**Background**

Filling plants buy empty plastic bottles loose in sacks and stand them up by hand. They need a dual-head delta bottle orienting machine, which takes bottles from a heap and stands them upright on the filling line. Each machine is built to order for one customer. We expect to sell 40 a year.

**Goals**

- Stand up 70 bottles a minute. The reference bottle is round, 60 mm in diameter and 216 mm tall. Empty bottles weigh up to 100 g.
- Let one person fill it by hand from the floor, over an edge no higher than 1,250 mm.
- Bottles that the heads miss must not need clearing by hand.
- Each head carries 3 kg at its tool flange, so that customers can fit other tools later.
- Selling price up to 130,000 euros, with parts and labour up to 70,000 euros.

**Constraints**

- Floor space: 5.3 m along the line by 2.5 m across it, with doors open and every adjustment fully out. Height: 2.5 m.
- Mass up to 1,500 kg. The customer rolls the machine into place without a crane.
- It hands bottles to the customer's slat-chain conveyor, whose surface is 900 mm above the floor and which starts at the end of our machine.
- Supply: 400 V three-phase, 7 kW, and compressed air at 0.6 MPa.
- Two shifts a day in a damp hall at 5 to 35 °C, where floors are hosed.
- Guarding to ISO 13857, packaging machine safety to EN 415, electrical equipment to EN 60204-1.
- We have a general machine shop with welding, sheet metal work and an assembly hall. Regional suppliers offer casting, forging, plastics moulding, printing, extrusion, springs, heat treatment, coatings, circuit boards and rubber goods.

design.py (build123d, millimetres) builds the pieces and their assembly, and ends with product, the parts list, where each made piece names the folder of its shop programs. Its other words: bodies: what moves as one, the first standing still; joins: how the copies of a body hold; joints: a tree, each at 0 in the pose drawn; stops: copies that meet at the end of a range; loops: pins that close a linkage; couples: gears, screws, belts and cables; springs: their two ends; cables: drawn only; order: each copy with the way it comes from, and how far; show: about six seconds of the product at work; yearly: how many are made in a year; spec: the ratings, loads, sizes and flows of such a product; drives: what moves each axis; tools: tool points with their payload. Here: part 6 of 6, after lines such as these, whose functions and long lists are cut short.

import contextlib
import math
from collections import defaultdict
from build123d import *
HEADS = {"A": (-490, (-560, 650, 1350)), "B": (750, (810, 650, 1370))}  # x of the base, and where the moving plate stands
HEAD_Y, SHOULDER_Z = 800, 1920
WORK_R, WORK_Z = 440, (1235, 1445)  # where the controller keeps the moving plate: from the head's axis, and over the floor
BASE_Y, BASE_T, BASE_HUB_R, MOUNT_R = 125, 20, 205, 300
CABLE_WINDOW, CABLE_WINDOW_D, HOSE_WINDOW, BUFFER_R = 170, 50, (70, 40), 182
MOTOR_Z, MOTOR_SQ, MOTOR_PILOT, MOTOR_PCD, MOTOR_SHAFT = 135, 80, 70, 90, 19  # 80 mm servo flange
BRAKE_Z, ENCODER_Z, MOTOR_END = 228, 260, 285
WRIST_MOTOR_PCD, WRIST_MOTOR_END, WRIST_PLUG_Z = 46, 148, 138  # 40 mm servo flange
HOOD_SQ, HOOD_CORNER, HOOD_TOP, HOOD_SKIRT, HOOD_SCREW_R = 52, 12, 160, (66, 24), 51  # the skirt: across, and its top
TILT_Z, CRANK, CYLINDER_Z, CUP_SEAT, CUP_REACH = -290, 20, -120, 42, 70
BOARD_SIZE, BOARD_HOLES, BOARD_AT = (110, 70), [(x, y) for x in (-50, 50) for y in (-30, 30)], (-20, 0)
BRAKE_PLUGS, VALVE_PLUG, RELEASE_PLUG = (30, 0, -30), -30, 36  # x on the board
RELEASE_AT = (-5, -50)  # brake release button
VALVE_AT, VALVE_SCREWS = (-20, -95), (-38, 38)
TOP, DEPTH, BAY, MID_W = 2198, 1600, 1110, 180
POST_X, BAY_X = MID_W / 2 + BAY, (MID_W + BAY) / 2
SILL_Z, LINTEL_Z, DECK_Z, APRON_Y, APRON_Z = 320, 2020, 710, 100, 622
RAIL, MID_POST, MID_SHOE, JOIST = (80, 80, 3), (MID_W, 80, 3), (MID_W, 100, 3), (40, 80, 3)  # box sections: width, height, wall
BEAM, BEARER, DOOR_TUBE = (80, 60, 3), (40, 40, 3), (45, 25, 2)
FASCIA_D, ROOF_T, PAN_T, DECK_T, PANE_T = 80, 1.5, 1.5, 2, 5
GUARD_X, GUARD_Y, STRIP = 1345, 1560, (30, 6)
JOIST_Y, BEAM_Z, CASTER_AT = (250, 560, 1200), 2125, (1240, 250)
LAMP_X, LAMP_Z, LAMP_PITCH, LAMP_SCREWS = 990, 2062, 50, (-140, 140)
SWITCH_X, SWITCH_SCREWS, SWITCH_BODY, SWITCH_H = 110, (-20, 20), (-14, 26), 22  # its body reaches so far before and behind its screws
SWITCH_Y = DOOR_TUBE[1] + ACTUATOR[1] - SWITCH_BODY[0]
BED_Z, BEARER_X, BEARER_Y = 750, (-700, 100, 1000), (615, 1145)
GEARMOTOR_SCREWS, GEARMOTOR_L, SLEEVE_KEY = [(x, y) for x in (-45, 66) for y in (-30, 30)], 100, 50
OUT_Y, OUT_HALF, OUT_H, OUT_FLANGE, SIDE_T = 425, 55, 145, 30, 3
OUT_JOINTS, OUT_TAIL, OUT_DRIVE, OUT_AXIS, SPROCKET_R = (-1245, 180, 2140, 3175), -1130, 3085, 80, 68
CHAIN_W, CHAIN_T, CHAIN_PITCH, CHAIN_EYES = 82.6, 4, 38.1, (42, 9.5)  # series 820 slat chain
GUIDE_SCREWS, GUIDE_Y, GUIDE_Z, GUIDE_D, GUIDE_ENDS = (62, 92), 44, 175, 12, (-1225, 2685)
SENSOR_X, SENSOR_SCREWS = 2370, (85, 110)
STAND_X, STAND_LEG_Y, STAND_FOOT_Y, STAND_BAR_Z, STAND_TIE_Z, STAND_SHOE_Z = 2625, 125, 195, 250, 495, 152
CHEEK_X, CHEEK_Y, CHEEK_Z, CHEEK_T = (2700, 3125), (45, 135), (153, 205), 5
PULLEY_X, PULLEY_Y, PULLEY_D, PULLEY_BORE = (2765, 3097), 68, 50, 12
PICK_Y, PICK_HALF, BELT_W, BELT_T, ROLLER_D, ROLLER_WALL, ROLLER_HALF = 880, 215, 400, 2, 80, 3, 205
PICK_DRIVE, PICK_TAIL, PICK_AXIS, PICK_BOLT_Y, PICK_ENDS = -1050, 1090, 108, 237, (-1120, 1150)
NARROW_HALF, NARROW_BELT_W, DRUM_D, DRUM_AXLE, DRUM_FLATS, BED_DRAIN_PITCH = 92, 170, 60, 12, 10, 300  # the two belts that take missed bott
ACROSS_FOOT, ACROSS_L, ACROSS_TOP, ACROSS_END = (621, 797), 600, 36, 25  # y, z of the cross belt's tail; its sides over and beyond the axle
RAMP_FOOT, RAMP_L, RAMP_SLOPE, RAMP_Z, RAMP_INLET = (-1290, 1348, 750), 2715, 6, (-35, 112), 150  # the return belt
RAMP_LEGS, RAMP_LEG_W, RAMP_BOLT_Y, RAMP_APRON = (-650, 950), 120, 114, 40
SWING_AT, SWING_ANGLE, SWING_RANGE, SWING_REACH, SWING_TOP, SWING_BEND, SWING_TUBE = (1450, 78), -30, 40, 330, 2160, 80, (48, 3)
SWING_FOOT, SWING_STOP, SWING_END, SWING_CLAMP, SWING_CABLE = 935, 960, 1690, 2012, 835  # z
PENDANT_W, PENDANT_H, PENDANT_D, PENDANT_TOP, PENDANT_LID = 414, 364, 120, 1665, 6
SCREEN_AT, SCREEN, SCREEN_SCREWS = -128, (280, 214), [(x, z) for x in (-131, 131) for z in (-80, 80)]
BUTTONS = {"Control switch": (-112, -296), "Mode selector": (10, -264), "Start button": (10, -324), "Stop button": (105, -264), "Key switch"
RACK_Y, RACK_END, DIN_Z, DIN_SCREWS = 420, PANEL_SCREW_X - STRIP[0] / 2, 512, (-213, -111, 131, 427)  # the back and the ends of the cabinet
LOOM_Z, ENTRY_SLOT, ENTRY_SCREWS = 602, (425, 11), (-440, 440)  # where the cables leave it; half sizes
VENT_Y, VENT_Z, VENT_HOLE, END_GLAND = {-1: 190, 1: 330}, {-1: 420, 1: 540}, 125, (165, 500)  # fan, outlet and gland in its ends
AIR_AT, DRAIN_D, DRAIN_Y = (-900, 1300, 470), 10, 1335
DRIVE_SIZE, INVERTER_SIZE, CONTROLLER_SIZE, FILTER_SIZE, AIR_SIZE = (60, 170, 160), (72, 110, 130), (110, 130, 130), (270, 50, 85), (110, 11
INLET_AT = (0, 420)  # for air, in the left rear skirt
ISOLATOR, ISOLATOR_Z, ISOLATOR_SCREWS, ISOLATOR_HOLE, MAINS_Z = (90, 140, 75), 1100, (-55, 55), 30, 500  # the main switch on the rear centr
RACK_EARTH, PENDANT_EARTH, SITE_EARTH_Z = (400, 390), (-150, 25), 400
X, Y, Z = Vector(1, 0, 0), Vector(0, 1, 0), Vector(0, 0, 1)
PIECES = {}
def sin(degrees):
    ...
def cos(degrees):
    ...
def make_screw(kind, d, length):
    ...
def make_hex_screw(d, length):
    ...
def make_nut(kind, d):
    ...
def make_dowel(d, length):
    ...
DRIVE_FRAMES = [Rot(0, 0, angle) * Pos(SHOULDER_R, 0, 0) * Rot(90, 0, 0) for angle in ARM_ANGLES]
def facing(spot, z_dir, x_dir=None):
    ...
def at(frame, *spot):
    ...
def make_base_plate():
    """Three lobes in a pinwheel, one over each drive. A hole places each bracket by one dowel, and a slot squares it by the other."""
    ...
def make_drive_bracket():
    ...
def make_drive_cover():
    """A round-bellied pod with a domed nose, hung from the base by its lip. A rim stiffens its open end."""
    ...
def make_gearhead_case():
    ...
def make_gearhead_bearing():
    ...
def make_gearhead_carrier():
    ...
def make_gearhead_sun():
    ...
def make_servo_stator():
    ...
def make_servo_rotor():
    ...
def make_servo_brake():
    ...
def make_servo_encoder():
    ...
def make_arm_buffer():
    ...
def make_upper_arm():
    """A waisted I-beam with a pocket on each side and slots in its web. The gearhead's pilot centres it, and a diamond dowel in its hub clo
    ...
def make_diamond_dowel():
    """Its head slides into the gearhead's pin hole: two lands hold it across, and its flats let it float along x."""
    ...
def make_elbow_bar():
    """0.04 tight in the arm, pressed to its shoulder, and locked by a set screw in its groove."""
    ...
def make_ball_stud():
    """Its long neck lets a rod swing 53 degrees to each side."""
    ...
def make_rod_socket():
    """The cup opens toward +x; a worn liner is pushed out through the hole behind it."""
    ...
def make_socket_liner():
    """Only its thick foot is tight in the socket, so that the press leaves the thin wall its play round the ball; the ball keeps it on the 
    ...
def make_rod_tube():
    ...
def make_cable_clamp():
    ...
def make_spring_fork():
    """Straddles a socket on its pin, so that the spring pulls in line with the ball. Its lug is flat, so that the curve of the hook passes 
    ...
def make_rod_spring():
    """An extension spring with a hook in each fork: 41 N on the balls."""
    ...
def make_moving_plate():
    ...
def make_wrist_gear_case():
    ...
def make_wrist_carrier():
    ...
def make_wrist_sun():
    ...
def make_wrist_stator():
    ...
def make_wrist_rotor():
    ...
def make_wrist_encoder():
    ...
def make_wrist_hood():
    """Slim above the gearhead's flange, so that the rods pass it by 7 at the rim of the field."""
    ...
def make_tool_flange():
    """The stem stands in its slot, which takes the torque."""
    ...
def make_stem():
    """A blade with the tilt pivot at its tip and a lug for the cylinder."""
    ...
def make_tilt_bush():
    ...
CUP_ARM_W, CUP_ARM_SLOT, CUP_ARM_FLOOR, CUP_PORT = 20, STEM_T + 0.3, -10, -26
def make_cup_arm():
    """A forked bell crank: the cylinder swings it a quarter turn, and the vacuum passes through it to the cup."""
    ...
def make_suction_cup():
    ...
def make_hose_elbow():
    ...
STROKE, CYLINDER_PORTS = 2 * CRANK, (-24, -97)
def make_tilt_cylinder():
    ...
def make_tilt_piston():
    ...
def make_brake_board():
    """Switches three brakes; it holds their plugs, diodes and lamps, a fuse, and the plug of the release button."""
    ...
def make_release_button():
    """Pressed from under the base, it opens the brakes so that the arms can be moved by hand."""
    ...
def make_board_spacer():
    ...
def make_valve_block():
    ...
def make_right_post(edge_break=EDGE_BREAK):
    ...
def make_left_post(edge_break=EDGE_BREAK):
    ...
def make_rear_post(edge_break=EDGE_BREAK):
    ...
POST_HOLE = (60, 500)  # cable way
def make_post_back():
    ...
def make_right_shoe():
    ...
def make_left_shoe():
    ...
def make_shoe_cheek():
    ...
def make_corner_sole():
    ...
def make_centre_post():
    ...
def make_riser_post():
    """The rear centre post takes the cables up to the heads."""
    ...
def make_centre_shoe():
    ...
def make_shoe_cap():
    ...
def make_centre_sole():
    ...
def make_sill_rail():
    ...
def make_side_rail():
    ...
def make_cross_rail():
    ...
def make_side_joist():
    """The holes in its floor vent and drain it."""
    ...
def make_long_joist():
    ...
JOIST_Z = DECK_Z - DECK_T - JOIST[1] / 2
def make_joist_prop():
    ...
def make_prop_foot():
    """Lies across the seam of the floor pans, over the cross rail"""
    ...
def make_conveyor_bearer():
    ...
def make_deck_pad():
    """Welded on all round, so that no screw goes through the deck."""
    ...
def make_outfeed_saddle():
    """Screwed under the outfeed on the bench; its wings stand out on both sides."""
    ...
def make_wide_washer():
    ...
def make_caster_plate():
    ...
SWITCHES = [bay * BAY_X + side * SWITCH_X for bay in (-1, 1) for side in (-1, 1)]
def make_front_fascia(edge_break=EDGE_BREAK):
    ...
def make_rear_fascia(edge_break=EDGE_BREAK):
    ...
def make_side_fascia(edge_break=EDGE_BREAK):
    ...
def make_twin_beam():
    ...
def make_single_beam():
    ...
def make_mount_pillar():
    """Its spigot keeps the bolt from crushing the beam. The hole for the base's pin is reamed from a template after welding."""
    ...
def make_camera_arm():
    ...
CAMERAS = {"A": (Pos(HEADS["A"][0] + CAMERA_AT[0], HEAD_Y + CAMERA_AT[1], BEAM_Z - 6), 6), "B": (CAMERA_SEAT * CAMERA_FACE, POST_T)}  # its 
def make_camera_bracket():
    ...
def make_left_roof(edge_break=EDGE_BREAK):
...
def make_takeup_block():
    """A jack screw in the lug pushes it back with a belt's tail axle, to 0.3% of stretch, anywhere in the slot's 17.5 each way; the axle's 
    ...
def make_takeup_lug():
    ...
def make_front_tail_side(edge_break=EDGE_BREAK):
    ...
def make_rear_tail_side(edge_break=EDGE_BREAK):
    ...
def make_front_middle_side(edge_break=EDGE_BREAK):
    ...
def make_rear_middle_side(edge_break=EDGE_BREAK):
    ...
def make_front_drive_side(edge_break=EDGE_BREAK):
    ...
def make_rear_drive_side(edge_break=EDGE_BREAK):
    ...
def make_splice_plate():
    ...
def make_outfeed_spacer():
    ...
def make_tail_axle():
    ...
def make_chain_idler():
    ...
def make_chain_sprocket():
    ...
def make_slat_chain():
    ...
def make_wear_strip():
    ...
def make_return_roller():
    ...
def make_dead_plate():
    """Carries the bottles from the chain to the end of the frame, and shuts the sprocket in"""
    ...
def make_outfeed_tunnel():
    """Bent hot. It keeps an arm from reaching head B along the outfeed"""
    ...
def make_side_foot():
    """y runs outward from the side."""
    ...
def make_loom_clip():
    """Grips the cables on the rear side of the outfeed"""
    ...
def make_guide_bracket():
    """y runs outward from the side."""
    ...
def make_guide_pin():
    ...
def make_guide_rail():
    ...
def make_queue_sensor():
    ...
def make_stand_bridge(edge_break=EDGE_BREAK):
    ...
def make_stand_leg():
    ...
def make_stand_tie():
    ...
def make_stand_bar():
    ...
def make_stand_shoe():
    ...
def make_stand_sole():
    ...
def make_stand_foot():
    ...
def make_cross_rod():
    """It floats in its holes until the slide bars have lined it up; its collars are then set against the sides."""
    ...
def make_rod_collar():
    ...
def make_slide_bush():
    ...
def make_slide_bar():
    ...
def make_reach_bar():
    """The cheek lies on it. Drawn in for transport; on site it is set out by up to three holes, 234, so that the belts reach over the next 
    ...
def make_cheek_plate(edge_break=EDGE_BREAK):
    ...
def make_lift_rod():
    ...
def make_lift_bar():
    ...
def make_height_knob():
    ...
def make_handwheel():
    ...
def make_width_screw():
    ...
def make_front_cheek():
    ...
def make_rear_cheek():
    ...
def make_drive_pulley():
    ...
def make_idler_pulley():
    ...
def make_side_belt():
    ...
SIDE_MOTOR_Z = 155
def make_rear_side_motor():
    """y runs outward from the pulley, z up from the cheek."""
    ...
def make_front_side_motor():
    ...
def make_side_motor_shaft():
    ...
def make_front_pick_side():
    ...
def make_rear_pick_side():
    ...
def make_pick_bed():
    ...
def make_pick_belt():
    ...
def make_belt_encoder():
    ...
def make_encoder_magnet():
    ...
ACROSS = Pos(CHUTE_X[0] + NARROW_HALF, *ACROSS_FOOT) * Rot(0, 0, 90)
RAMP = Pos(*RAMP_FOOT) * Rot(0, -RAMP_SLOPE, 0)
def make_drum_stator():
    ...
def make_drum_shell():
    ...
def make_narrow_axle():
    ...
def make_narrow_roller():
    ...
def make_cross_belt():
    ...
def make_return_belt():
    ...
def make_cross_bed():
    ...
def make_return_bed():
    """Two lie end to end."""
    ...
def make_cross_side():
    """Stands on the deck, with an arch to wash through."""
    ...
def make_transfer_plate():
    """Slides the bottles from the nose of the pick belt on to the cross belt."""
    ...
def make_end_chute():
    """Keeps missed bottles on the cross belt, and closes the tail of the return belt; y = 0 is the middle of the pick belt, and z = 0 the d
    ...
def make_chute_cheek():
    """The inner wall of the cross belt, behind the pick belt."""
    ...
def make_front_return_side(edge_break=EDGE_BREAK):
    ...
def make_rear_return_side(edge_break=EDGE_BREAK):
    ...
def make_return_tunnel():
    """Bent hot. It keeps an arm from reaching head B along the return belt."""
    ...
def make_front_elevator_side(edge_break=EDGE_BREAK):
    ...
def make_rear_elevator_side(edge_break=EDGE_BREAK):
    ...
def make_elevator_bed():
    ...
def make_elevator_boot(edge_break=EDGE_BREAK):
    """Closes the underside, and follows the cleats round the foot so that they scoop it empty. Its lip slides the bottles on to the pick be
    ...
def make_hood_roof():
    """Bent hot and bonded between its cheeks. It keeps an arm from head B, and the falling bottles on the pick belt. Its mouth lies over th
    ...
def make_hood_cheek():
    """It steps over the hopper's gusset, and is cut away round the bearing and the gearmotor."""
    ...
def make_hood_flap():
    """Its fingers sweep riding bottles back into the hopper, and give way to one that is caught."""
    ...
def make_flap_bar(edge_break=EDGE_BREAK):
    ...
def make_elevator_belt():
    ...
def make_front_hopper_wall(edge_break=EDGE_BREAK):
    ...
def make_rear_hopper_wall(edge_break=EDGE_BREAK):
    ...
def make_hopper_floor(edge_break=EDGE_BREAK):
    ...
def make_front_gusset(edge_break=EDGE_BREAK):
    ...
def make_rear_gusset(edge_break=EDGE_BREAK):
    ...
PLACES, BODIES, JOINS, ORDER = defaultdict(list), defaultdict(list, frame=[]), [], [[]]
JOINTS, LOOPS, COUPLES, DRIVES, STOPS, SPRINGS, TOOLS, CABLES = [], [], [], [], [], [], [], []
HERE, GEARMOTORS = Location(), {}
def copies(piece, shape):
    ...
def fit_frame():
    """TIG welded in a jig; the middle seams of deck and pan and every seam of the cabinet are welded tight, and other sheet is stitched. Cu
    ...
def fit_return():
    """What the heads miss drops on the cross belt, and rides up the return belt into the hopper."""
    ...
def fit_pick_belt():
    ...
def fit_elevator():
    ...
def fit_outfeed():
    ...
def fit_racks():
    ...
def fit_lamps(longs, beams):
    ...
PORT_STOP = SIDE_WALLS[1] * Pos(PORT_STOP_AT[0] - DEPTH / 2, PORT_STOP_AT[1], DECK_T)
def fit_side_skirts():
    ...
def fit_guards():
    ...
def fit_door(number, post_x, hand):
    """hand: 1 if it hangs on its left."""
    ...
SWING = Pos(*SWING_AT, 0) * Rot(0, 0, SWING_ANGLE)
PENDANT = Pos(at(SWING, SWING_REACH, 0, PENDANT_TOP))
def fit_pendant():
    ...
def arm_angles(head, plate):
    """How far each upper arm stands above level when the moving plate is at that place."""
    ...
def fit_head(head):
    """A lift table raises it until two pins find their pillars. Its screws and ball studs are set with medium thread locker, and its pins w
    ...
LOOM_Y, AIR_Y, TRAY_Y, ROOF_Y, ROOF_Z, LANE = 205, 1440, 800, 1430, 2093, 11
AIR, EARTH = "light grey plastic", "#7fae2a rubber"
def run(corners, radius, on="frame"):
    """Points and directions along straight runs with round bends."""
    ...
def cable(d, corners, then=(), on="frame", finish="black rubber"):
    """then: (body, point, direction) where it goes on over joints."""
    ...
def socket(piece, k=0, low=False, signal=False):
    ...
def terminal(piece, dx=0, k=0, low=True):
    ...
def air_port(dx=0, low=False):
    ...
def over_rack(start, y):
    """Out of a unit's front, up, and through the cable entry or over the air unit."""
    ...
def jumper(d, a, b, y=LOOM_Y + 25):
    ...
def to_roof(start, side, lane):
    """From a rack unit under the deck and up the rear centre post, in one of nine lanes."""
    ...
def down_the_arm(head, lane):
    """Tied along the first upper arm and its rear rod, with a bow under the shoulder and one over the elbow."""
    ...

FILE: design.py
def wire_head(head, n):
    side, centre, plate = 2 * n - 1, Pos(HEADS[head][0], HEAD_Y, SHOULDER_Z), Vector(HEADS[head][1])
    top = lambda x, y, z=ROOF_Z: Vector(HEADS[head][0] + x, HEAD_Y + y, z)
    board, valve = top(*BOARD_AT, SHOULDER_Z + BASE_Y + BASE_T + 15), top(*VALVE_AT)

    def inward(start, lane, x):
        """Lanes on the left keep clear of the second arm until they are over the base."""
        path, clear = to_roof(start, side, lane), -12 * lane if -MOUNT_R < x < 0 else x
        return [*path, (HEADS[head][0] + clear, path[-1][1], ROOF_Z), *[top(u, 165 - 12 * lane) for u in (clear, x) if clear != x]]

    for k, frame in enumerate(centre * frame for frame in DRIVE_FRAMES):
        window, plug = at(frame, 0, ROOF_Z - SHOULDER_Z, CABLE_WINDOW), MOTOR_SQ / 2 + 12
        x = 110 if k == 0 else window.X - HEADS[head][0]
        cable(9, [*inward(socket("Servo drive", 3 * n + k), k, x), *[top(x, -100)] * (k == 0), window, at(frame, 0, plug, CABLE_WINDOW), at(frame, 0, plug, BRAKE_Z + 2)])
        start, drop = board + Vector(BRAKE_PLUGS[k], BOARD_SIZE[1] / 2 - 1, 0), at(frame, 9, board.Z - SHOULDER_Z, CABLE_WINDOW + 10)
        detour = [top(98, 70, board.Z), top(98, -120, board.Z)] if k == 0 else []
        cable(4, [start, (start.X, HEAD_Y + 70, start.Z), *detour, drop, at(frame, 9, plug, CABLE_WINDOW + 10), at(frame, 9, plug, BRAKE_Z + 2)])
    cable(7, [*inward(terminal("Terminal row", 14 * n - 65), 4, -140), top(-140, 0, board.Z), board - X * (BOARD_SIZE[0] / 2 - 1)])
    cable(8, [*inward(air_port(10 * n - 5), 5, -170), top(-170, VALVE_AT[1]), valve - X * 29], finish=AIR)
    cable(4, [board + Vector(VALVE_PLUG, 1 - BOARD_SIZE[1] / 2, 0), (board.X + VALVE_PLUG, valve.Y + 45, board.Z), (valve.X - 70, valve.Y + 45, board.Z), (valve.X - 70, valve.Y + 15, board.Z), (valve.X - 29, valve.Y + 15, board.Z)])
    plug = board + Vector(RELEASE_PLUG, 1 - BOARD_SIZE[1] / 2, 0)
    cable(3, [plug, (plug.X, HEAD_Y + RELEASE_AT[1], plug.Z), top(*RELEASE_AT, plug.Z), top(*RELEASE_AT, plug.Z - 10)])
    camera = at(CAMERAS[head][0], 0, 22, -26)
    cable(6, [*inward(socket("Motion controller") + X * (16 * n - 8), 6, camera.X - HEADS[head][0]), camera])
    under = SHOULDER_Z + 75
    drops = [(HOSE_WINDOW[0] + dx, HOSE_WINDOW[1] + dy) for dx in (-5, 5) for dy in (-5, 5)]
    bow = (((130, 9, 71), (-1.1, -0.7, -0.3)), ((79, -10, 80), (-0.4, -0.1, 0.5)), ((65, -6, WRIST_PLUG_Z - 17), (-0.5, 0.4, 0.9)))  # slack for the rod's swing
    hood = [(f"plate {head}", plate + Vector(*spot), toward) for spot, toward in (*bow, *[((HOOD_SQ / 2 + x, 0, WRIST_PLUG_Z), -X) for x in (10, -3)])]
    cable(7, [*inward(socket("Wrist drive", n), 3, 20), top(20, 100), top(*drops[0]), top(*drops[0], under)], down_the_arm(head, 0) + hood)
    ends = [[(f"cylinder {head}", plate + Vector(x, CRANK + y, CYLINDER_Z + z + x), (-x, -15, -x)) for x, y in ((16, 46), (0, 16))] for z in CYLINDER_PORTS]
    curl = [(f"tool {head}", plate + Vector(52 - 33 * cos(a), -30 * sin(a), -208 - 14 * sin(a) - a / 20), (sin(a), -0.9 * cos(a), -0.4 * cos(a) - 0.1)) for a in range(0, 361, 60)]
    ends.append([(f"tool {head}", plate + Vector(20, 38, CYLINDER_Z - 25), -Z), *curl, (f"tool {head}", plate + Vector(19, -20, TILT_Z + 32), -Z), (f"cup {head}", plate + Vector(CUP_ARM_W / 2 + 9, 0, TILT_Z + CUP_PORT + 16), -Z)])
    for lane, (d, end) in enumerate(zip((4, 4, 6), ends), 1):
        port = valve + Vector(29, 12 * lane - 24, 0)
        loop = [(f"plate {head}", plate + Vector(88 + lane * 6, 66, 5), (-0.5, 0, -1))]
        for k, a in enumerate(range(70, 391, 40)):  # a free turn round the stem, which winds and unwinds by half a turn
            r = 66 - 3.5 * k
            loop.append((f"{'plate' if k < 5 else 'tool'} {head}", plate + Vector(r * cos(a), r * sin(a), -28 - 7 * lane - 7 * k), (-sin(a) - 0.1 * cos(a), cos(a) - 0.1 * sin(a), -0.2)))
        cable(d, [port, (HEADS[head][0] + drops[lane][0], port.Y, ROOF_Z), top(*drops[lane]), top(*drops[lane], under)], down_the_arm(head, lane) + loop + end, finish=AIR)
    bar = top(-MOUNT_R - BEAM[0] / 2 - 5, 400, BEAM_Z + BEAM[1] / 2)
    feed = inward(terminal("Terminal row", 14 * n - 35), 7, bar.X - HEADS[head][0])
    cable(4, [*feed, (bar.X, feed[-1][1], bar.Z), bar])
    near, far = (Vector(x, SWITCH_Y + SWITCH_BODY[1], LINTEL_Z - SWITCH_H / 2) for x in SWITCHES[2 * n:2 * n + 2][::side])
    feed = to_roof(terminal("Safety relay", 5 * side), side, 8)
    cable(5, [*feed, (feed[-1][0], 125, ROOF_Z), (near.X, 125, ROOF_Z), (near.X, 125, near.Z), near])
    jumper(4, near + X * side * 15, far - X * side * 15, 105)


def terminal_box(name, out):
    """The way into a gearmotor's gland."""
    return [at(GEARMOTORS[name], -70, MOTOR_BOX[1] - 42 - lead, MOTOR_AXIS[1]) for lead in (out, 0)]


def wire_conveyors():
    (x, y), (lead, gland) = DECK_HOLES[-1], terminal_box("pick belt", 140)
    cable(8, [*over_rack(socket("Inverter", 0), y - 6), (x, y - 6, LOOM_Z), (x, y - 6, lead.Z), lead, gland])
    encoder, over = GEARMOTORS["pick belt"].position + Vector(0, GEARMOTOR_L + 12, 20), lead.Z + 50
    cable(5, [*over_rack(socket("Motion controller") + X * 12, y + 6), (x, y + 6, LOOM_Z), (x, y + 6, over), (encoder.X, encoder.Y, over), encoder])
    across, ramp, low = at(ACROSS, ACROSS_L, -NARROW_HALF - 7.5, 0), at(RAMP, 0, NARROW_HALF + 7.5, 0), DECK_Z + 22
    feeds = [[*over_rack(socket("Inverter", 0) + X * 7 * side, y + 6 * side), (x - 10, y + 6 * side, LOOM_Z), (x - 10, y + 6 * side, low), (x - 70, y + 14 - 6 * side, low)] for side in (1, -1)]
    cable(5, [*feeds[0], (across.X + 35, y + 8, low), across + X * 35, across])
    cable(5, [*feeds[1], (RAMP_LEGS[0] - 150, y + 20, low), (RAMP_LEGS[0] - 150, ramp.Y + 22, low), ramp + Y * 22, ramp])
    (x, y), (lead, gland) = DECK_HOLES[1], terminal_box("elevator", 65)
    cable(8, [*over_rack(socket("Inverter", 1), y), (x, y, LOOM_Z), (x, y, lead.Z), (lead.X - 35, y - 75, lead.Z), lead, gland])

    def outward(start, lane):
        """Through the gland in the side skirt, in a drip loop, and on to the rear side of the outfeed."""
        (dy, dz), (out, up) = ((-5, -5), (5, -5), (-5, 5), (5, 5), (0, 11))[lane], ((0, 34), (0, 25), (0, 16), (-3, 7), (2, 7))[lane]
        y, z = DEPTH / 2 + SKIRT_HOLE[0] + dy, SKIRT_HOLE[1] + dz
        return [*over_rack(start, y), (1200, y, z), (1470, y, z), (1490 - 12 * lane, y, 385 + 20 * lane), (1575, y, 385 + 20 * lane), (1480, y + 20, 660), (1500, rear + out, BED_Z + up)]

    rear, front = OUT_Y + OUT_HALF + 9, OUT_Y - OUT_HALF - 14
    gland, path = at(GEARMOTORS["outfeed"], -70, MOTOR_BOX[1], MOTOR_AXIS[1] + 40), outward(socket("Inverter", 2), 0)
    behind, z = gland.Y + 75, path[-1][2]
    cable(8, [*path, (OUT_DRIVE - 115, rear, z), (OUT_DRIVE - 115, behind, z), (OUT_DRIVE, behind, z), (OUT_DRIVE, behind, gland.Z), (gland.X, behind, gland.Z), gland])
    for lane, side in ((1, 1), (2, -1)):
        gland, path = Vector(PULLEY_X[0] - 64, OUT_Y + side * (PULLEY_Y + 92), BED_Z + CHEEK_Z[1] + SIDE_MOTOR_Z - 65), outward(socket("Inverter", 3) + Z * 6 * side, lane)
        x, low = STAND_X - 50, BED_Z - 25
        turn = [(x, rear, path[-1][2]), (x + 60, gland.Y, BED_Z + 60)] if side > 0 else [(x - 50, rear, path[-1][2]), (x, rear, low), (x, gland.Y, low)]
        cable(7, [*path, *turn, gland - Z * 90, gland])
    encoder, path = GEARMOTORS["outfeed"].position + Y * (GEARMOTOR_L + 24), outward(socket("Motion controller") + X * 2, 4)
    x, y = OUT_DRIVE - 115, encoder.Y + 40
    cable(5, [*path, (x, *path[-1][1:]), (x, y, path[-1][2]), (x, y, encoder.Z), (encoder.X, y, encoder.Z), encoder])
    r, z, path = 45, BED_Z + 58, outward(terminal("Plc", 40), 3)
    under = [(SENSOR_X - 150, *path[-1][1:]), (SENSOR_X - 120, path[-1][1], BED_Z - 6), (SENSOR_X - 120, front, BED_Z - 6), (SENSOR_X - 60, front, z - r), (SENSOR_X - 30, front, z - r)]
    coil = [("frame", (SENSOR_X + r * cos(a), front - a / 70, z + r * sin(a)), (-sin(a), -0.02, cos(a))) for a in range(-90, 721, 45)]
    cable(4, [*path, *under], [*coil, ("frame", (SENSOR_X, front - 6, BED_Z + GUIDE_Z + 12), Z)])


def wire_pendant():
    """Through the post and the swing arm: the control switch's cable with the earth core, the screen's cable, and the stop circuit, all at 24 V."""
    face, x, (ax, ay) = PENDANT * facing((0, -PENDANT_D / 2, 0), -Y, X), POST_X + POST_HOLE[0], SWING_AT
    back = {name: Vector(*spot, -45) for name, spot in BUTTONS.items()}
    ways = ((7, terminal("Plc", 30), back["Control switch"]),
            (8, socket("Motion controller", low=True), Vector(90, SCREEN_AT, DECK_T - 40)), (6, terminal("Safety relay"), back["Stop button"]))
    for (d, start, end), (a, b) in zip(ways, ((4, 4), (-4, 0), (4, -4))):
        lead, low, high = END_GLAND[0] + a, POST_HOLE[1] + b, SWING_CABLE - a
        fixed = [start, (start.X, lead, start.Z), (BAY_X + RACK_END - 60, lead, low), (x + a, lead, low), (x + a, ay + b, low), (x + a, ay + b, high), (ax + a, ay + b, high), (ax + a, ay + b, SWING_FOOT)]
        tube = [at(SWING, reach, b, z) for reach, z in ((a, SWING_END), (a, SWING_TOP - a), (SWING_REACH - a, SWING_TOP - a), (SWING_REACH - a, SWING_END))]
        box = [tube[-1] - Z * 10, Vector(tube[-1].X, tube[-1].Y, PENDANT_TOP + end.Y), at(face, end.X, end.Y, -95), at(face, *end)]
        cable(d, fixed, run(tube, SWING_BEND, "pendant") + run(box, 3.3 * d, "pendant"))
    screen = Vector(10, SCREEN_AT - 70, DECK_T - 40)
    for k, (start, end) in enumerate(((screen, back["Mode selector"]), (screen + X * 8, back["Start button"]), (back["Stop button"] + X * 6, back["Key switch"]))):
        cable(3, [at(face, *start), at(face, start.X, start.Y, -70 - 5 * k), at(face, end.X, end.Y, -70 - 5 * k), at(face, *end)], on="pendant")
    lug, switch = at(PENDANT, PENDANT_EARTH[0] + 19, PENDANT_EARTH[1], PENDANT_LID - PENDANT_H + 3.2), at(face, *back["Control switch"]) + X * 8
    cable(4, [switch, (switch.X, lug.Y, switch.Z), (switch.X, lug.Y, lug.Z), lug], on="pendant", finish=EARTH)


def wire_racks():
    (x, z), air = (BAY_X - INLET_AT[0], INLET_AT[1]), air_port(low=True)
    for d, start, lane, finish in ((13, terminal("Circuit breaker"), -4, "black rubber"), (6, terminal("Terminal row", 52), 7, EARTH)):
        post = [(lane, y, height) for y, height in ((1330, MAINS_Z), (DEPTH - 45, MAINS_Z), (DEPTH - 45, ISOLATOR_Z), (DEPTH + 14, ISOLATOR_Z))]
        cable(d, [*over_rack(start, 1100), (start.X, 1260, MAINS_Z), *post], finish=finish)
    cable(12, [air, (air.X, AIR_Y, air.Z), (-x, AIR_Y, z), (-x, GUARD_Y, z)], finish=AIR)
    cable(6, [(AIR_AT[0], DRAIN_Y, AIR_AT[2] - AIR_SIZE[1] / 2), (AIR_AT[0], DRAIN_Y, SILL_Z - 30)], finish=AIR)
    cable(4, [*over_rack(terminal("Plc", -50), 950), *over_rack(air_port(40), 950)[::-1]])
    (x, y), stop, behind = DECK_HOLES[1], at(PORT_STOP, 0, 0, -45), RAMP_FOOT[1] + RAMP_BOLT_Y
    cable(5, [*over_rack(terminal("Safety relay", 9), y + 10), (x, y + 10, LOOM_Z), (x, y + 10, BED_Z), (x, behind, BED_Z), (x, behind, stop.Z), (x, stop.Y, stop.Z), stop])
    start, fan = terminal("Terminal row", 15), Vector(25 - BAY_X - RACK_END, VENT_Y[-1] - 40, VENT_Z[-1] + VENT_HOLE / 2)
    cable(4, [start, (start.X, fan.Y, start.Z), (start.X, fan.Y, fan.Z + 90), fan + Z * 90, fan])
    start, lug = terminal("Terminal row", 70), Vector(BAY_X + RACK_EARTH[0], RACK_Y - 3.2, RACK_EARTH[1] + 19)
    cable(5, [start, (start.X, start.Y - 35, start.Z), (lug.X, start.Y - 35, lug.Z + 45), lug + Z * 45, lug], finish=EARTH)
    jumper(10, terminal("Circuit breaker", 18, low=False), socket("Mains filter"))
    jumper(8, socket("Mains filter", low=True), terminal("Contactor"))
    jumper(6, socket("Mains filter", signal=True), terminal("Power supply", 15))
    for d, a, b in ((8, ("Contactor", -15), ("Contactor", 15, 1)), (8, ("Contactor", -5, 1), ("Terminal row", -50)), (7, ("Plc", -35), ("Terminal row", 25)),
                    (4, ("Power supply", -15), ("Plc", 50)), (4, ("Power supply", 0), ("Terminal row", 0)), (3, ("Safety relay", 0), ("Contactor", 15)), (3, ("Safety relay", 6), ("Contactor", -15, 1)), (3, ("Safety relay", -6), ("Plc", 20))):
        jumper(d, terminal(*a, low=False), terminal(*b, low=False), 260)
    jumper(4, terminal("Plc", -20), socket("Motion controller") - X * 13)
    drives = [socket("Wrist drive", k // 4, True) if k % 4 == 3 else socket("Servo drive", k - k // 4, True) for k in range(8)]
    inverters = [socket("Inverter", k, True) for k in range(4)]
    for row in (drives, inverters):
        for a, b in zip(row, row[1:]):
            jumper(8, a + Z * 6, b - Z * 6, 190)
    jumper(8, terminal("Terminal row", 60), inverters[-1] + Z * 6, 190)
    jumper(10, terminal("Terminal row", 40), drives[-1] + Z * 6, 160)
    drives = [socket("Wrist drive", k // 4, signal=True) if k % 4 == 3 else socket("Servo drive", k - k // 4, signal=True) for k in range(8)]
    inverters = [socket("Inverter", k, signal=True) for k in range(4)]
    for row in ([*drives, socket("Motion controller", signal=True)], [terminal("Plc", 60), *inverters]):
        for a, b in zip(row, row[1:]):
            jumper(6, a + Z * 4, b - Z * 4, 218)
    jumper(4, terminal("Safety relay", -9), drives[-1] + Z * 11, 142)
    jumper(4, terminal("Terminal row", -10), drives[-1] - Z * 11, 136)
    for bay in (-1, 1):
        start, end = terminal("Terminal row", 5 * bay), Vector(bay * (BAY_X - 400), JOIST_Y[0], JOIST_Z - JOIST[1] / 2 - 5)
        cable(4, [start, (start.X, 180, start.Z), (bay * 150, 180, start.Z), (bay * 150, 180, end.Z), (bay * 150, end.Y, end.Z), end])
    lamp, feed = Vector(LAMP_X - 120, 60, LINTEL_Z + 9), to_roof(terminal("Plc"), 1, 7.5)
    cable(4, [*feed, (250, feed[-1][1], ROOF_Z), (250, 140, ROOF_Z), (lamp.X, 140, ROOF_Z), (lamp.X, 140, lamp.Z), lamp])


LONG_JOISTS, ROOF_BEAMS = fit_frame()
fit_lamps(LONG_JOISTS, ROOF_BEAMS)
fit_head("A")
fit_head("B")
fit_side_skirts()
fit_return()
fit_pick_belt()
fit_elevator()
fit_outfeed()
fit_racks()
fit_guards()
fit_pendant()
for door_number, (door_post, door_hand) in enumerate(((-POST_X, 1), (-MID_W / 2, -1), (MID_W / 2, 1), (POST_X, -1)), 1):
    fit_door(door_number, door_post, door_hand)
wire_head("A", 0)
wire_head("B", 1)
wire_conveyors()
wire_pendant()
wire_racks()


def scene(seconds, belts, **heads):
    move = {"pick belt": belts, "elevator": belts, "outfeed": belts, "front side belt": 2.5 * belts, "rear side belt": 2.5 * belts, "cross belt": 1.6 * belts, "return belt": 1.6 * belts}
    for head, (plate, turn, stroke) in heads.items():
        for k, (posed, angle) in enumerate(zip(arm_angles(head, HEADS[head][1]), arm_angles(head, plate)), 1):
            move[f"shoulder {head}{k}"] = round(posed - angle, 2)
        move |= {f"turn {head}": turn, f"tilt stroke {head}": stroke}
    return {"move": move, "seconds": seconds}


WORK_X = {"A": HEADS["A"][0], "B": HEADS["B"][0] - 230}  # head B picks downstream of its camera's field, and places before the tunnel
BOTTLE = (60, 216)  # half a litre: diameter and height

def cycle(head, turn):
    """Over a lying bottle, down on it, up, across while it is turned and tipped upright, down on the running outfeed, and away."""
    # At the top of the field the bottle's base swings no lower than 986, over its neighbours at 960 and the pick belt's side at 945.
    (d, h), x, top = BOTTLE, WORK_X[head], WORK_Z[1]
    pick, stand = BED_Z + PICK_AXIS + ROLLER_D / 2 + BELT_T + d + CUP_REACH - TILT_Z, BED_Z + OUT_AXIS + SPROCKET_R + CHAIN_T + h / 2 - TILT_Z
    place = OUT_Y + CUP_REACH + d / 2
    return [((x + 60, PICK_Y + 60, pick + 70), turn, 0), ((x, PICK_Y + 60, pick), turn, 0), ((x - 20, PICK_Y + 60, top), turn, 0), ((x - 20, (PICK_Y + 60 + place) / 2, top), turn / 2, STROKE / 2),
            ((x - 20, place, top), 0, STROKE), ((x + 120, place, stand), 0, STROKE), ((x + 150, place + 110, pick + 80), 0, STROKE)]


CYCLE_A, CYCLE_B = cycle("A", 110), cycle("B", -70)
SHOW = [scene(0.45, 100 * (k + 1), A=CYCLE_A[k % 7], B=CYCLE_B[(k + 3) % 7]) for k in range(13)]
SHOW.append(scene(0.45, 100 * 14, **{head: (plate, 0, 0) for head, (_, plate) in HEADS.items()}))

if __name__ == "__main__":
    assembly = Compound(children=[
        *copies("Right post", make_right_post()),  # Right post
        *copies("Post back", make_post_back()),  # Post back
        *copies("Right shoe", make_right_shoe()),  # Right shoe
        *copies("Shoe cheek", make_shoe_cheek()),  # Shoe cheek
        *copies("Corner sole", make_corner_sole()),  # Corner sole
        *copies("Side rail", make_side_rail()),  # Side rail
        *copies("Rear post", make_rear_post()),  # Rear post
        *copies("Left shoe", make_left_shoe()),  # Left shoe
        *copies("Sill rail", make_sill_rail()),  # Sill rail
        *copies("Centre shoe", make_centre_shoe()),  # Centre shoe
        *copies("Centre sole", make_centre_sole()),  # Centre sole
        *copies("Shoe cap", make_shoe_cap()),  # Shoe cap
        *copies("Centre post", make_centre_post()),  # Centre post
        *copies("Riser post", make_riser_post()),  # Riser post
        *copies("Cross rail", make_cross_rail()),  # Cross rail
        *copies("Left post", make_left_post()),  # Left post
        *copies("Caster plate", make_caster_plate()),  # Caster plate
        *copies("Floor pan", make_floor_pan()),  # Floor pan
        *copies("Control rack", make_control_rack()),  # Control rack
        *copies("Cable bridge", make_cable_bridge()),  # Cable bridge
        *copies("Side joist", make_side_joist()),  # Side joist
        *copies("Drive rack", make_drive_rack()),  # Drive rack
        *copies("Air bracket", make_air_bracket()),  # Air bracket
        *copies("Cabinet filler", make_cabinet_filler()),  # Cabinet filler
        *copies("Prop foot", make_prop_foot()),  # Prop foot
        *copies("Joist prop", make_joist_prop()),  # Joist prop
        *copies("Long joist", make_long_joist()),  # Long joist
        *copies("Right deck", make_right_deck()),  # Right deck
        *copies("Apron lap", make_apron_lap()),  # Apron lap
        *copies("Panel strip", make_panel_strip()),  # Panel strip
        *copies("Cabinet sill", make_cabinet_sill()),  # Cabinet sill
        *copies("Left deck", make_left_deck()),  # Left deck
        *copies("Conveyor bearer", make_conveyor_bearer()),  # Conveyor bearer
        *copies("Large insert", make_large_insert()),  # Large insert
        *copies("Deck pad", make_deck_pad()),  # Deck pad
        *copies("Cross bed", make_cross_bed()),  # Cross bed
        *copies("Cross side", make_cross_side()),  # Cross side
        *copies("Transfer plate", make_transfer_plate()),  # Transfer plate
        *copies("End chute", make_end_chute()),  # End chute
        *copies("Chute cheek", make_chute_cheek()),  # Chute cheek
        *copies("Elevator bracket", make_elevator_bracket()),  # Elevator bracket
        *copies("Guard seat", make_guard_seat()),  # Guard seat
        *copies("Front fascia", make_front_fascia()),  # Front fascia
        *copies("Twin beam", make_twin_beam()),  # Twin beam
        *copies("Mount pillar", make_mount_pillar()),  # Mount pillar
        *copies("Camera arm", make_camera_arm()),  # Camera arm
        *copies("Single beam", make_single_beam()),  # Single beam
        *copies("Roof tray", make_roof_tray()),  # Roof tray
        *copies("Camera bracket", make_camera_bracket()),  # Camera bracket
        *copies("Rear fascia", make_rear_fascia()),  # Rear fascia
        *copies("Side fascia", make_side_fascia()),  # Side fascia
        *copies("Rear mullion", make_rear_mullion()),  # Rear mullion
        *copies("Right strip", make_right_strip()),  # Right strip
        *copies("Edge strip", make_edge_strip()),  # Edge strip
        *copies("Guard strip", make_guard_strip()),  # Guard strip
        *copies("Right roof", make_right_roof()),  # Right roof
        *copies("Left strip", make_left_strip()),  # Left strip
        *copies("Left roof", make_left_roof()),  # Left roof
        *copies("Rivet insert", make_rivet_insert()),  # Rivet insert
        *copies("Earth lug", make_earth_lug()),  # Earth lug
        *copies("Cap screw M5x10", make_screw("Cap screw", 5, 10)),  # Cap screw M5x10
        *copies("Small insert", make_small_insert()),  # Small insert
        *copies("Sheet bushing", make_sheet_bushing()),  # Sheet bushing
        *copies("Post bushing", make_post_bushing()),  # Post bushing
        *copies("Levelling foot", make_levelling_foot()),  # Levelling foot
        *copies("Foot pad", make_foot_pad()),  # Foot pad
        *copies("Thin nut M20", make_nut("Thin nut", 20)),  # Thin nut M20
        *copies("Caster nut", make_caster_nut()),  # Caster nut
        *copies("Caster", make_caster()),  # Caster
        *copies("Light bar", make_light_bar()),  # Light bar
        *copies("Camera", make_camera()),  # Camera
        *copies("Cap screw M4x12", make_screw("Cap screw", 4, 12)),  # Cap screw M4x12
        *copies("Cap screw M4x10", make_screw("Cap screw", 4, 10)),  # Cap screw M4x10
        *copies("Status lamp", make_status_lamp()),  # Status lamp
        *copies("Button screw M4x10", make_screw("Button screw", 4, 10)),  # Button screw M4x10
        *copies("Base plate", make_base_plate()),  # Base plate
        *copies("Dowel 8x30", make_dowel(8, 30)),  # Dowel 8x30
        *copies("Arm buffer", make_arm_buffer()),  # Arm buffer
        *copies("Drive bracket", make_drive_bracket()),  # Drive bracket
        *copies("Dowel 10x24", make_dowel(10, 24)),  # Dowel 10x24
        *copies("Gearhead case", make_gearhead_case()),  # Gearhead case
        *copies("Gearhead bearing", make_gearhead_bearing()),  # Gearhead bearing
        *copies("Gearhead carrier", make_gearhead_carrier()),  # Gearhead carrier
        *copies("Gearhead sun", make_gearhead_sun()),  # Gearhead sun
        *copies("Cap screw M5x20", make_screw("Cap screw", 5, 20)),  # Cap screw M5x20
        *copies("Servo stator", make_servo_stator()),  # Servo stator
        *copies("Servo rotor", make_servo_rotor()),  # Servo rotor
        *copies("Servo brake", make_servo_brake()),  # Servo brake
        *copies("Servo encoder", make_servo_encoder()),  # Servo encoder
        *copies("Cap screw M6x20", make_screw("Cap screw", 6, 20)),  # Cap screw M6x20
        *copies("Upper arm", make_upper_arm()),  # Upper arm
        *copies("Diamond dowel", make_diamond_dowel()),  # Diamond dowel
        *copies("Elbow bar", make_elbow_bar()),  # Elbow bar
        *copies("Set screw M5x8", make_screw("Set screw", 5, 8)),  # Set screw M5x8
        *copies("Ball stud", make_ball_stud()),  # Ball stud
        *copies("Cap screw M6x25", make_screw("Cap screw", 6, 25)),  # Cap screw M6x25
        *copies("Cap screw M8x35", make_screw("Cap screw", 8, 35)),  # Cap screw M8x35
        *copies("Drive cover", make_drive_cover()),  # Drive cover
        *copies("Cap screw M5x12", make_screw("Cap screw", 5, 12)),  # Cap screw M5x12
        *copies("Release button", make_release_button()),  # Release button
        *copies("Board spacer", make_board_spacer()),  # Board spacer
        *copies("Brake board", make_brake_board()),  # Brake board
        *copies("Cap screw M3x6", make_screw("Cap screw", 3, 6)),  # Cap screw M3x6
        *copies("Valve block", make_valve_block()),  # Valve block
        *copies("Cap screw M4x20", make_screw("Cap screw", 4, 20)),  # Cap screw M4x20
        *copies("Rod tube", make_rod_tube()),  # Rod tube
        *copies("Rod socket", make_rod_socket()),  # Rod socket
        *copies("Socket liner", make_socket_liner()),  # Socket liner
        *copies("Moving plate", make_moving_plate()),  # Moving plate
        *copies("Wrist gear case", make_wrist_gear_case()),  # Wrist gear case
        *copies("Wrist carrier", make_wrist_carrier()),  # Wrist carrier
        *copies("Wrist sun", make_wrist_sun()),  # Wrist sun
        *copies("Cap screw M4x25", make_screw("Cap screw", 4, 25)),  # Cap screw M4x25
        *copies("Wrist stator", make_wrist_stator()),  # Wrist stator
        *copies("Wrist rotor", make_wrist_rotor()),  # Wrist rotor
        *copies("Wrist encoder", make_wrist_encoder()),  # Wrist encoder
        *copies("Wrist hood", make_wrist_hood()),  # Wrist hood
        *copies("Stem", make_stem()),  # Stem
        *copies("Tilt bush", make_tilt_bush()),  # Tilt bush
        *copies("Tool flange", make_tool_flange()),  # Tool flange
        *copies("Cap screw M5x16", make_screw("Cap screw", 5, 16)),  # Cap screw M5x16
        *copies("Cup arm", make_cup_arm()),  # Cup arm
        *copies("Dowel 6x20", make_dowel(6, 20)),  # Dowel 6x20
        *copies("Tilt cylinder", make_tilt_cylinder()),  # Tilt cylinder
        *copies("Tilt piston", make_tilt_piston()),  # Tilt piston
        *copies("Dowel 5x16", make_dowel(5, 16)),  # Dowel 5x16
        *copies("Dowel 5x20", make_dowel(5, 20)),  # Dowel 5x20
        *copies("Suction cup", make_suction_cup()),  # Suction cup
        *copies("Hose elbow", make_hose_elbow()),  # Hose elbow
        *copies("Cable clamp", make_cable_clamp()),  # Cable clamp
        *copies("Spring fork", make_spring_fork()),  # Spring fork
        *copies("Dowel 4x22", make_dowel(4, 22)),  # Dowel 4x22
        *copies("Rod spring", make_rod_spring()),  # Rod spring
        *copies("Cap screw M12x140", make_screw("Cap screw", 12, 140)),  # Cap screw M12x140
        *copies("Blanking plug", make_blanking_plug()),  # Blanking plug
        *copies("Roof lid", make_roof_lid()),  # Roof lid
        *copies("Button screw M5x12", make_screw("Button screw", 5, 12)),  # Button screw M5x12
        *copies("Side skirt", make_side_skirt()),  # Side skirt
        *copies("Loom gland", make_loom_gland()),  # Loom gland
        *copies("Loom ring", make_loom_ring()),  # Loom ring
        *copies("Button screw M6x8", make_screw("Button screw", 6, 8)),  # Button screw M6x8
        *copies("Left skirt", make_left_skirt()),  # Left skirt
        *copies("Narrow axle", make_narrow_axle()),  # Narrow axle
        *copies("Narrow roller", make_narrow_roller()),  # Narrow roller
        *copies("Thin nut M12", make_nut("Thin nut", 12)),  # Thin nut M12
        *copies("Drum stator", make_drum_stator()),  # Drum stator
        *copies("Drum shell", make_drum_shell()),  # Drum shell
        *copies("Cross belt", make_cross_belt()),  # Cross belt
        *copies("Return bed", make_return_bed()),  # Return bed
        *copies("Front return side", make_front_return_side()),  # Front return side
        *copies("Clinch insert", make_clinch_insert()),  # Clinch insert
        *copies("Rear return side", make_rear_return_side()),  # Rear return side
        *copies("Port filler", make_port_filler()),  # Port filler
        *copies("Return belt", make_return_belt()),  # Return belt
        *copies("Return tunnel", make_return_tunnel()),  # Return tunnel
        *copies("Pane sleeve", make_pane_sleeve()),  # Pane sleeve
        *copies("Button screw M6x12", make_screw("Button screw", 6, 12)),  # Button screw M6x12
        *copies("Wide washer", make_wide_washer()),  # Wide washer
        *copies("Cap screw M6x12", make_screw("Cap screw", 6, 12)),  # Cap screw M6x12
        *copies("Pick bed", make_pick_bed()),  # Pick bed
        *copies("Front pick side", make_front_pick_side()),  # Front pick side
        *copies("Large clinch insert", make_large_clinch_insert()),  # Large clinch insert
        *copies("Takeup lug", make_takeup_lug()),  # Takeup lug
        *copies("Rear pick side", make_rear_pick_side()),  # Rear pick side
        *copies("Roller shaft", make_roller_shaft()),  # Roller shaft
        *copies("Roller end", make_roller_end()),  # Roller end
        *copies("Roller tube", make_roller_tube()),  # Roller tube
        *copies("Key", make_key()),  # Key
        *copies("Bearing housing", make_bearing_housing()),  # Bearing housing
        *copies("Bearing insert", make_bearing_insert()),  # Bearing insert
        *copies("Cap screw M8x16", make_screw("Cap screw", 8, 16)),  # Cap screw M8x16
        *copies("Gearmotor", make_gearmotor()),  # Gearmotor
        *copies("Gearmotor sleeve", make_gearmotor_sleeve()),  # Gearmotor sleeve
        *copies("Cap screw M6x16", make_screw("Cap screw", 6, 16)),  # Cap screw M6x16
        *copies("Idler end", make_idler_end()),  # Idler end
        *copies("Idler axle", make_idler_axle()),  # Idler axle
        *copies("Inner ring", make_inner_ring()),  # Inner ring
        *copies("Outer ring", make_outer_ring()),  # Outer ring
        *copies("Takeup block", make_takeup_block()),  # Takeup block
        *copies("Button screw M8x35", make_screw("Button screw", 8, 35)),  # Button screw M8x35
        *copies("Hex screw M6x50", make_hex_screw(6, 50)),  # Hex screw M6x50
        *copies("Thin nut M6", make_nut("Thin nut", 6)),  # Thin nut M6
        *copies("Pick belt", make_pick_belt()),  # Pick belt
        *copies("Encoder magnet", make_encoder_magnet()),  # Encoder magnet
        *copies("Belt encoder", make_belt_encoder()),  # Belt encoder
        *copies("Elevator bed", make_elevator_bed()),  # Elevator bed
        *copies("Front elevator side", make_front_elevator_side()),  # Front elevator side
        *copies("Rear elevator side", make_rear_elevator_side()),  # Rear elevator side
        *copies("Elevator boot", make_elevator_boot()),  # Elevator boot
        *copies("Front gusset", make_front_gusset()),  # Front gusset
        *copies("Front hopper wall", make_front_hopper_wall()),  # Front hopper wall
        *copies("Rear gusset", make_rear_gusset()),  # Rear gusset
        *copies("Rear hopper wall", make_rear_hopper_wall()),  # Rear hopper wall
        *copies("Hopper floor", make_hopper_floor()),  # Hopper floor
        *copies("Clutch gearmotor", make_clutch_gearmotor()),  # Clutch gearmotor
        *copies("Clutch sleeve", make_clutch_sleeve()),  # Clutch sleeve
        *copies("Elevator belt", make_elevator_belt()),  # Elevator belt
        *copies("Hood roof", make_hood_roof()),  # Hood roof
        *copies("Hood cheek", make_hood_cheek()),  # Hood cheek
        *copies("Hood flap", make_hood_flap()),  # Hood flap
        *copies("Flap bar", make_flap_bar()),  # Flap bar
        *copies("Button screw M4x16", make_screw("Button screw", 4, 16)),  # Button screw M4x16
        *copies("Lock nut M4", make_nut("Lock nut", 4)),  # Lock nut M4
        *copies("Front tail side", make_front_tail_side()),  # Front tail side
        *copies("Splice plate", make_splice_plate()),  # Splice plate
        *copies("Front middle side", make_front_middle_side()),  # Front middle side
        *copies("Front drive side", make_front_drive_side()),  # Front drive side
        *copies("Button screw M6x10", make_screw("Button screw", 6, 10)),  # Button screw M6x10
        *copies("Wear strip", make_wear_strip()),  # Wear strip
        *copies("Outfeed spacer", make_outfeed_spacer()),  # Outfeed spacer
        *copies("Return roller", make_return_roller()),  # Return roller
        *copies("Tail axle", make_tail_axle()),  # Tail axle
        *copies("Chain idler", make_chain_idler()),  # Chain idler
        *copies("Sprocket shaft", make_sprocket_shaft()),  # Sprocket shaft
        *copies("Chain sprocket", make_chain_sprocket()),  # Chain sprocket
        *copies("Set screw M6x8", make_screw("Set screw", 6, 8)),  # Set screw M6x8
        *copies("Rear tail side", make_rear_tail_side()),  # Rear tail side
        *copies("Rear middle side", make_rear_middle_side()),  # Rear middle side
        *copies("Rear drive side", make_rear_drive_side()),  # Rear drive side
        *copies("Takeup plate", make_takeup_plate()),  # Takeup plate
        *copies("Button screw M8x25", make_screw("Button screw", 8, 25)),  # Button screw M8x25
        *copies("Cross rod", make_cross_rod()),  # Cross rod
        *copies("Rod collar", make_rod_collar()),  # Rod collar
        *copies("Width screw", make_width_screw()),  # Width screw
        *copies("Lock nut M12", make_nut("Lock nut", 12)),  # Lock nut M12
        *copies("Slat chain", make_slat_chain()),  # Slat chain
        *copies("Dead plate", make_dead_plate()),  # Dead plate
        *copies("Slide bar", make_slide_bar()),  # Slide bar
        *copies("Slide bush", make_slide_bush()),  # Slide bush
        *copies("Lift rod", make_lift_rod()),  # Lift rod
        *copies("Lift bar", make_lift_bar()),  # Lift bar
        *copies("Cap screw M8x25", make_screw("Cap screw", 8, 25)),  # Cap screw M8x25
        *copies("Height knob", make_height_knob()),  # Height knob
        *copies("Reach bar", make_reach_bar()),  # Reach bar
        *copies("Cap screw M8x20", make_screw("Cap screw", 8, 20)),  # Cap screw M8x20
        *copies("Front cheek", make_front_cheek()),  # Front cheek
        *copies("Cheek plate", make_cheek_plate()),  # Cheek plate
        *copies("Button screw M5x8", make_screw("Button screw", 5, 8)),  # Button screw M5x8
        *copies("Drive pulley", make_drive_pulley()),  # Drive pulley
        *copies("Front side motor", make_front_side_motor()),  # Front side motor
        *copies("Side motor shaft", make_side_motor_shaft()),  # Side motor shaft
        *copies("Set screw M6x16", make_screw("Set screw", 6, 16)),  # Set screw M6x16
        *copies("Idler pulley", make_idler_pulley()),  # Idler pulley
        *copies("Dowel 12x55", make_dowel(12, 55)),  # Dowel 12x55
        *copies("Side belt", make_side_belt()),  # Side belt
        *copies("Handwheel", make_handwheel()),  # Handwheel
        *copies("Guide bracket", make_guide_bracket()),  # Guide bracket
        *copies("Guide pin", make_guide_pin()),  # Guide pin
        *copies("Guide rail", make_guide_rail()),  # Guide rail
        *copies("Rear cheek", make_rear_cheek()),  # Rear cheek
        *copies("Rear side motor", make_rear_side_motor()),  # Rear side motor
        *copies("Outfeed tunnel", make_outfeed_tunnel()),  # Outfeed tunnel
        *copies("Button screw M6x16", make_screw("Button screw", 6, 16)),  # Button screw M6x16
        *copies("Queue sensor", make_queue_sensor()),  # Queue sensor
        *copies("Stand bar", make_stand_bar()),  # Stand bar
        *copies("Stand shoe", make_stand_shoe()),  # Stand shoe
        *copies("Stand sole", make_stand_sole()),  # Stand sole
        *copies("Stand leg", make_stand_leg()),  # Stand leg
        *copies("Stand tie", make_stand_tie()),  # Stand tie
        *copies("Stand bridge", make_stand_bridge()),  # Stand bridge
        *copies("Stand foot", make_stand_foot()),  # Stand foot
        *copies("Cap screw M6x10", make_screw("Cap screw", 6, 10)),  # Cap screw M6x10
        *copies("Outfeed saddle", make_outfeed_saddle()),  # Outfeed saddle
        *copies("Side foot", make_side_foot()),  # Side foot
        *copies("Loom clip", make_loom_clip()),  # Loom clip
        *copies("Cable entry", make_cable_entry()),  # Cable entry
        *copies("Cap screw M4x16", make_screw("Cap screw", 4, 16)),  # Cap screw M4x16
        *copies("Filter fan", make_filter_fan()),  # Filter fan
        *copies("Servo drive", make_servo_drive()),  # Servo drive
        *copies("Wrist drive", make_wrist_drive()),  # Wrist drive
        *copies("Inverter", make_inverter()),  # Inverter
        *copies("Outlet filter", make_outlet_filter()),  # Outlet filter
        *copies("Motion controller", make_motion_controller()),  # Motion controller
        *copies("Mains filter", make_mains_filter()),  # Mains filter
        *copies("Din rail", make_din_rail()),  # Din rail
        *copies("Power supply", make_power_supply()),  # Power supply
        *copies("Plc", make_plc()),  # Plc
        *copies("Safety relay", make_safety_relay()),  # Safety relay
        *copies("Circuit breaker", make_circuit_breaker()),  # Circuit breaker
        *copies("Contactor", make_contactor()),  # Contactor
        *copies("Terminal row", make_terminal_row()),  # Terminal row
        *copies("Main switch", make_main_switch()),  # Main switch
        *copies("Mains inlet", make_mains_inlet()),  # Mains inlet
        *copies("Air unit", make_air_unit()),  # Air unit
        *copies("Port plate", make_port_plate()),  # Port plate
        *copies("Stop button", make_stop_button()),  # Stop button
        *copies("Button nut", make_button_nut()),  # Button nut
        *copies("Left guard", make_left_guard()),  # Left guard
        *copies("Wide sleeve", make_wide_sleeve()),  # Wide sleeve
        *copies("Rear skirt", make_rear_skirt()),  # Rear skirt
        *copies("Air inlet", make_air_inlet()),  # Air inlet
        *copies("Gland nut", make_gland_nut()),  # Gland nut
        *copies("Rear guard", make_rear_guard()),  # Rear guard
        *copies("Lower panel", make_lower_panel()),  # Lower panel
        *copies("Blue pane", make_blue_pane()),  # Blue pane
        *copies("Panel gasket", make_panel_gasket()),  # Panel gasket
        *copies("Panel pull", make_panel_pull()),  # Panel pull
        *copies("Right guard", make_right_guard()),  # Right guard
        *copies("Vent skirt", make_vent_skirt()),  # Vent skirt
        *copies("Arm bearing", make_arm_bearing()),  # Arm bearing
        *copies("Cable sleeve", make_cable_sleeve()),  # Cable sleeve
        *copies("Pendant shell", make_pendant_shell()),  # Pendant shell
        *copies("Pendant top", make_pendant_top()),  # Pendant top
        *copies("Pendant bottom", make_pendant_bottom()),  # Pendant bottom
        *copies("Cap screw M5x6", make_screw("Cap screw", 5, 6)),  # Cap screw M5x6
        *copies("Arm coupling", make_arm_coupling()),  # Arm coupling
        *copies("Pendant handle", make_pendant_handle()),  # Pendant handle
        *copies("Screen bezel", make_screen_bezel()),  # Screen bezel
        *copies("Touchscreen", make_touchscreen()),  # Touchscreen
        *copies("Screen face", make_screen_face()),  # Screen face
        *copies("Control switch", make_control_switch()),  # Control switch
        *copies("Mode selector", make_mode_selector()),  # Mode selector
        *copies("Start button", make_start_button()),  # Start button
        *copies("Key switch", make_key_switch()),  # Key switch
        *copies("Pendant back", make_pendant_back()),  # Pendant back
        *copies("Button screw M3x8", make_screw("Button screw", 3, 8)),  # Button screw M3x8
        *copies("Swing arm", make_swing_arm()),  # Swing arm
        *copies("Arm steady", make_arm_steady()),  # Arm steady
        *copies("Cap screw M6x30", make_screw("Cap screw", 6, 30)),  # Cap screw M6x30
        *copies("Door switch", make_door_switch()),  # Door switch
        *copies("Cap screw M4x30", make_screw("Cap screw", 4, 30)),  # Cap screw M4x30
        *copies("Left stile", make_left_stile()),  # Left stile
        *copies("Right door rail", make_right_door_rail()),  # Right door rail
        *copies("Left door rail", make_left_door_rail()),  # Left door rail
        *copies("Meeting stile", make_meeting_stile()),  # Meeting stile
        *copies("Door pane", make_door_pane()),  # Door pane
        *copies("Door actuator", make_door_actuator()),  # Door actuator
        *copies("Bar bracket", make_bar_bracket()),  # Bar bracket
        *copies("Cap screw M5x45", make_screw("Cap screw", 5, 45)),  # Cap screw M5x45
        *copies("Door bar", make_door_bar()),  # Door bar
        *copies("Cap screw M5x60", make_screw("Cap screw", 5, 60)),  # Cap screw M5x60
        *copies("Post leaf", make_post_leaf()),  # Post leaf
        *copies("Door leaf", make_door_leaf()),  # Door leaf
        *copies("Right stile", make_right_stile()),  # Right stile
    ])

product = {
    "name": "Dual-head delta bottle orienting machine",
    "yearly": 40,
    "pieces": PIECES,
    "bodies": BODIES,
    "joins": JOINS,
    "joints": JOINTS,
    "stops": STOPS,
    "loops": LOOPS,
    "couples": COUPLES,
    "springs": SPRINGS,
    "drives": DRIVES,
    "tools": TOOLS,

    # 400 V 3N~ 16 A: inlet and padlockable main switch in one box on the rear centre post, 20 A breaker, filter, two safety contactors in series, fuse
    #   terminals; 2.5 mm2. With the switch off, only the shrouded line terminals in its own box stay live. Swing arm and pendant carry 24 V only.
    #   Earth: 10 mm2 from the inlet to the earth terminals and on to a lug on the welded frame, a lug on the riser post for the site's second conductor,
    #   a wire to a lug in the pendant, and a core in every motor's cable.
    # 230 V from the 16 A fuses, 12 A a phase at full load: six servo drives (17 A peak), each with a 9 mm cable (1.5 mm2 and the encoder's pairs) to a
    #   shoulder motor (14 A peak), and two wrist drives (5.8 A peak), each with a 7 mm cable to a wrist motor (3.6 A peak) and its encoder.
    # 400 V from the 6 A fuses, 4 A: four inverters, to the pick belt, elevator and outfeed motors (1.1 A, 8 mm cables) and the two side-belt motors (0.2 A, 7 mm);
    #   the pick belt's inverter also feeds the drum motors of the cross and return belts (0.15 A, 5 mm), which so run whenever it does.
    # 24 V 20 A from the power supply (6 A fuse), ahead of the contactors; 13.1 A drawn at most: controller, screen and cameras 2.4 (4 A fuse), eight drives 4.0
    #   (6.3 A), each head's brakes and valves 1.4 (4 A each), four guard locks, two contactor coils and the safety relay 1.5 (4 A), PLC, sensors, status lamp
    #   and dump valve 0.8 (4 A), four light bars 0.33 and the fan 0.25 (1 A each). A 7 mm lead takes the PLC's
    #   valve lines to the terminals. Each brake board (7 mm cable) takes the brake outputs of three drives and the release button, switches their brakes (0.42 A
    #   each, 4 mm leads) and passes on 24 V and the PLC's lines to the valve block and its vacuum switch. The motion controller reads the cameras (6 mm) and the
    #   encoders of the pick belt and the outfeed (5 mm) and feeds the screen (8 mm); the PLC reads the queue sensor, the control switch and the air unit and
    #   lights the status lamp; the cabinet's fan runs from the terminals (4 mm).
    # A 6 mm lead from drive to drive carries the controller's bus, 24 V, safe torque off and the brake outputs; another runs from the PLC along the inverters.
    # Stop circuit, two channels, stop category 1: the stop buttons on the pendant (6 mm, with the reset key) and at the hopper (5 mm) and the four door switches, wired to the
    #   safety relay. Its instant contacts make the drives brake; 0.5 s later it drops both contactors, the drives' safe torque off and, through the PLC's
    #   outputs, the air dump valve, and only then frees the guard locks. The brakes close without current.
    # Air 0.6 MPa: rear inlet, air unit, an 8 mm hose to each valve block, two 4 mm hoses to the tilt cylinder and a 6 mm vacuum hose to the cup.
    "cables": CABLES,
    "order": ORDER[0],
    "show": SHOW,
    "spec": {"grams": 1250000, "volts": 400, "watts": 7000},
}
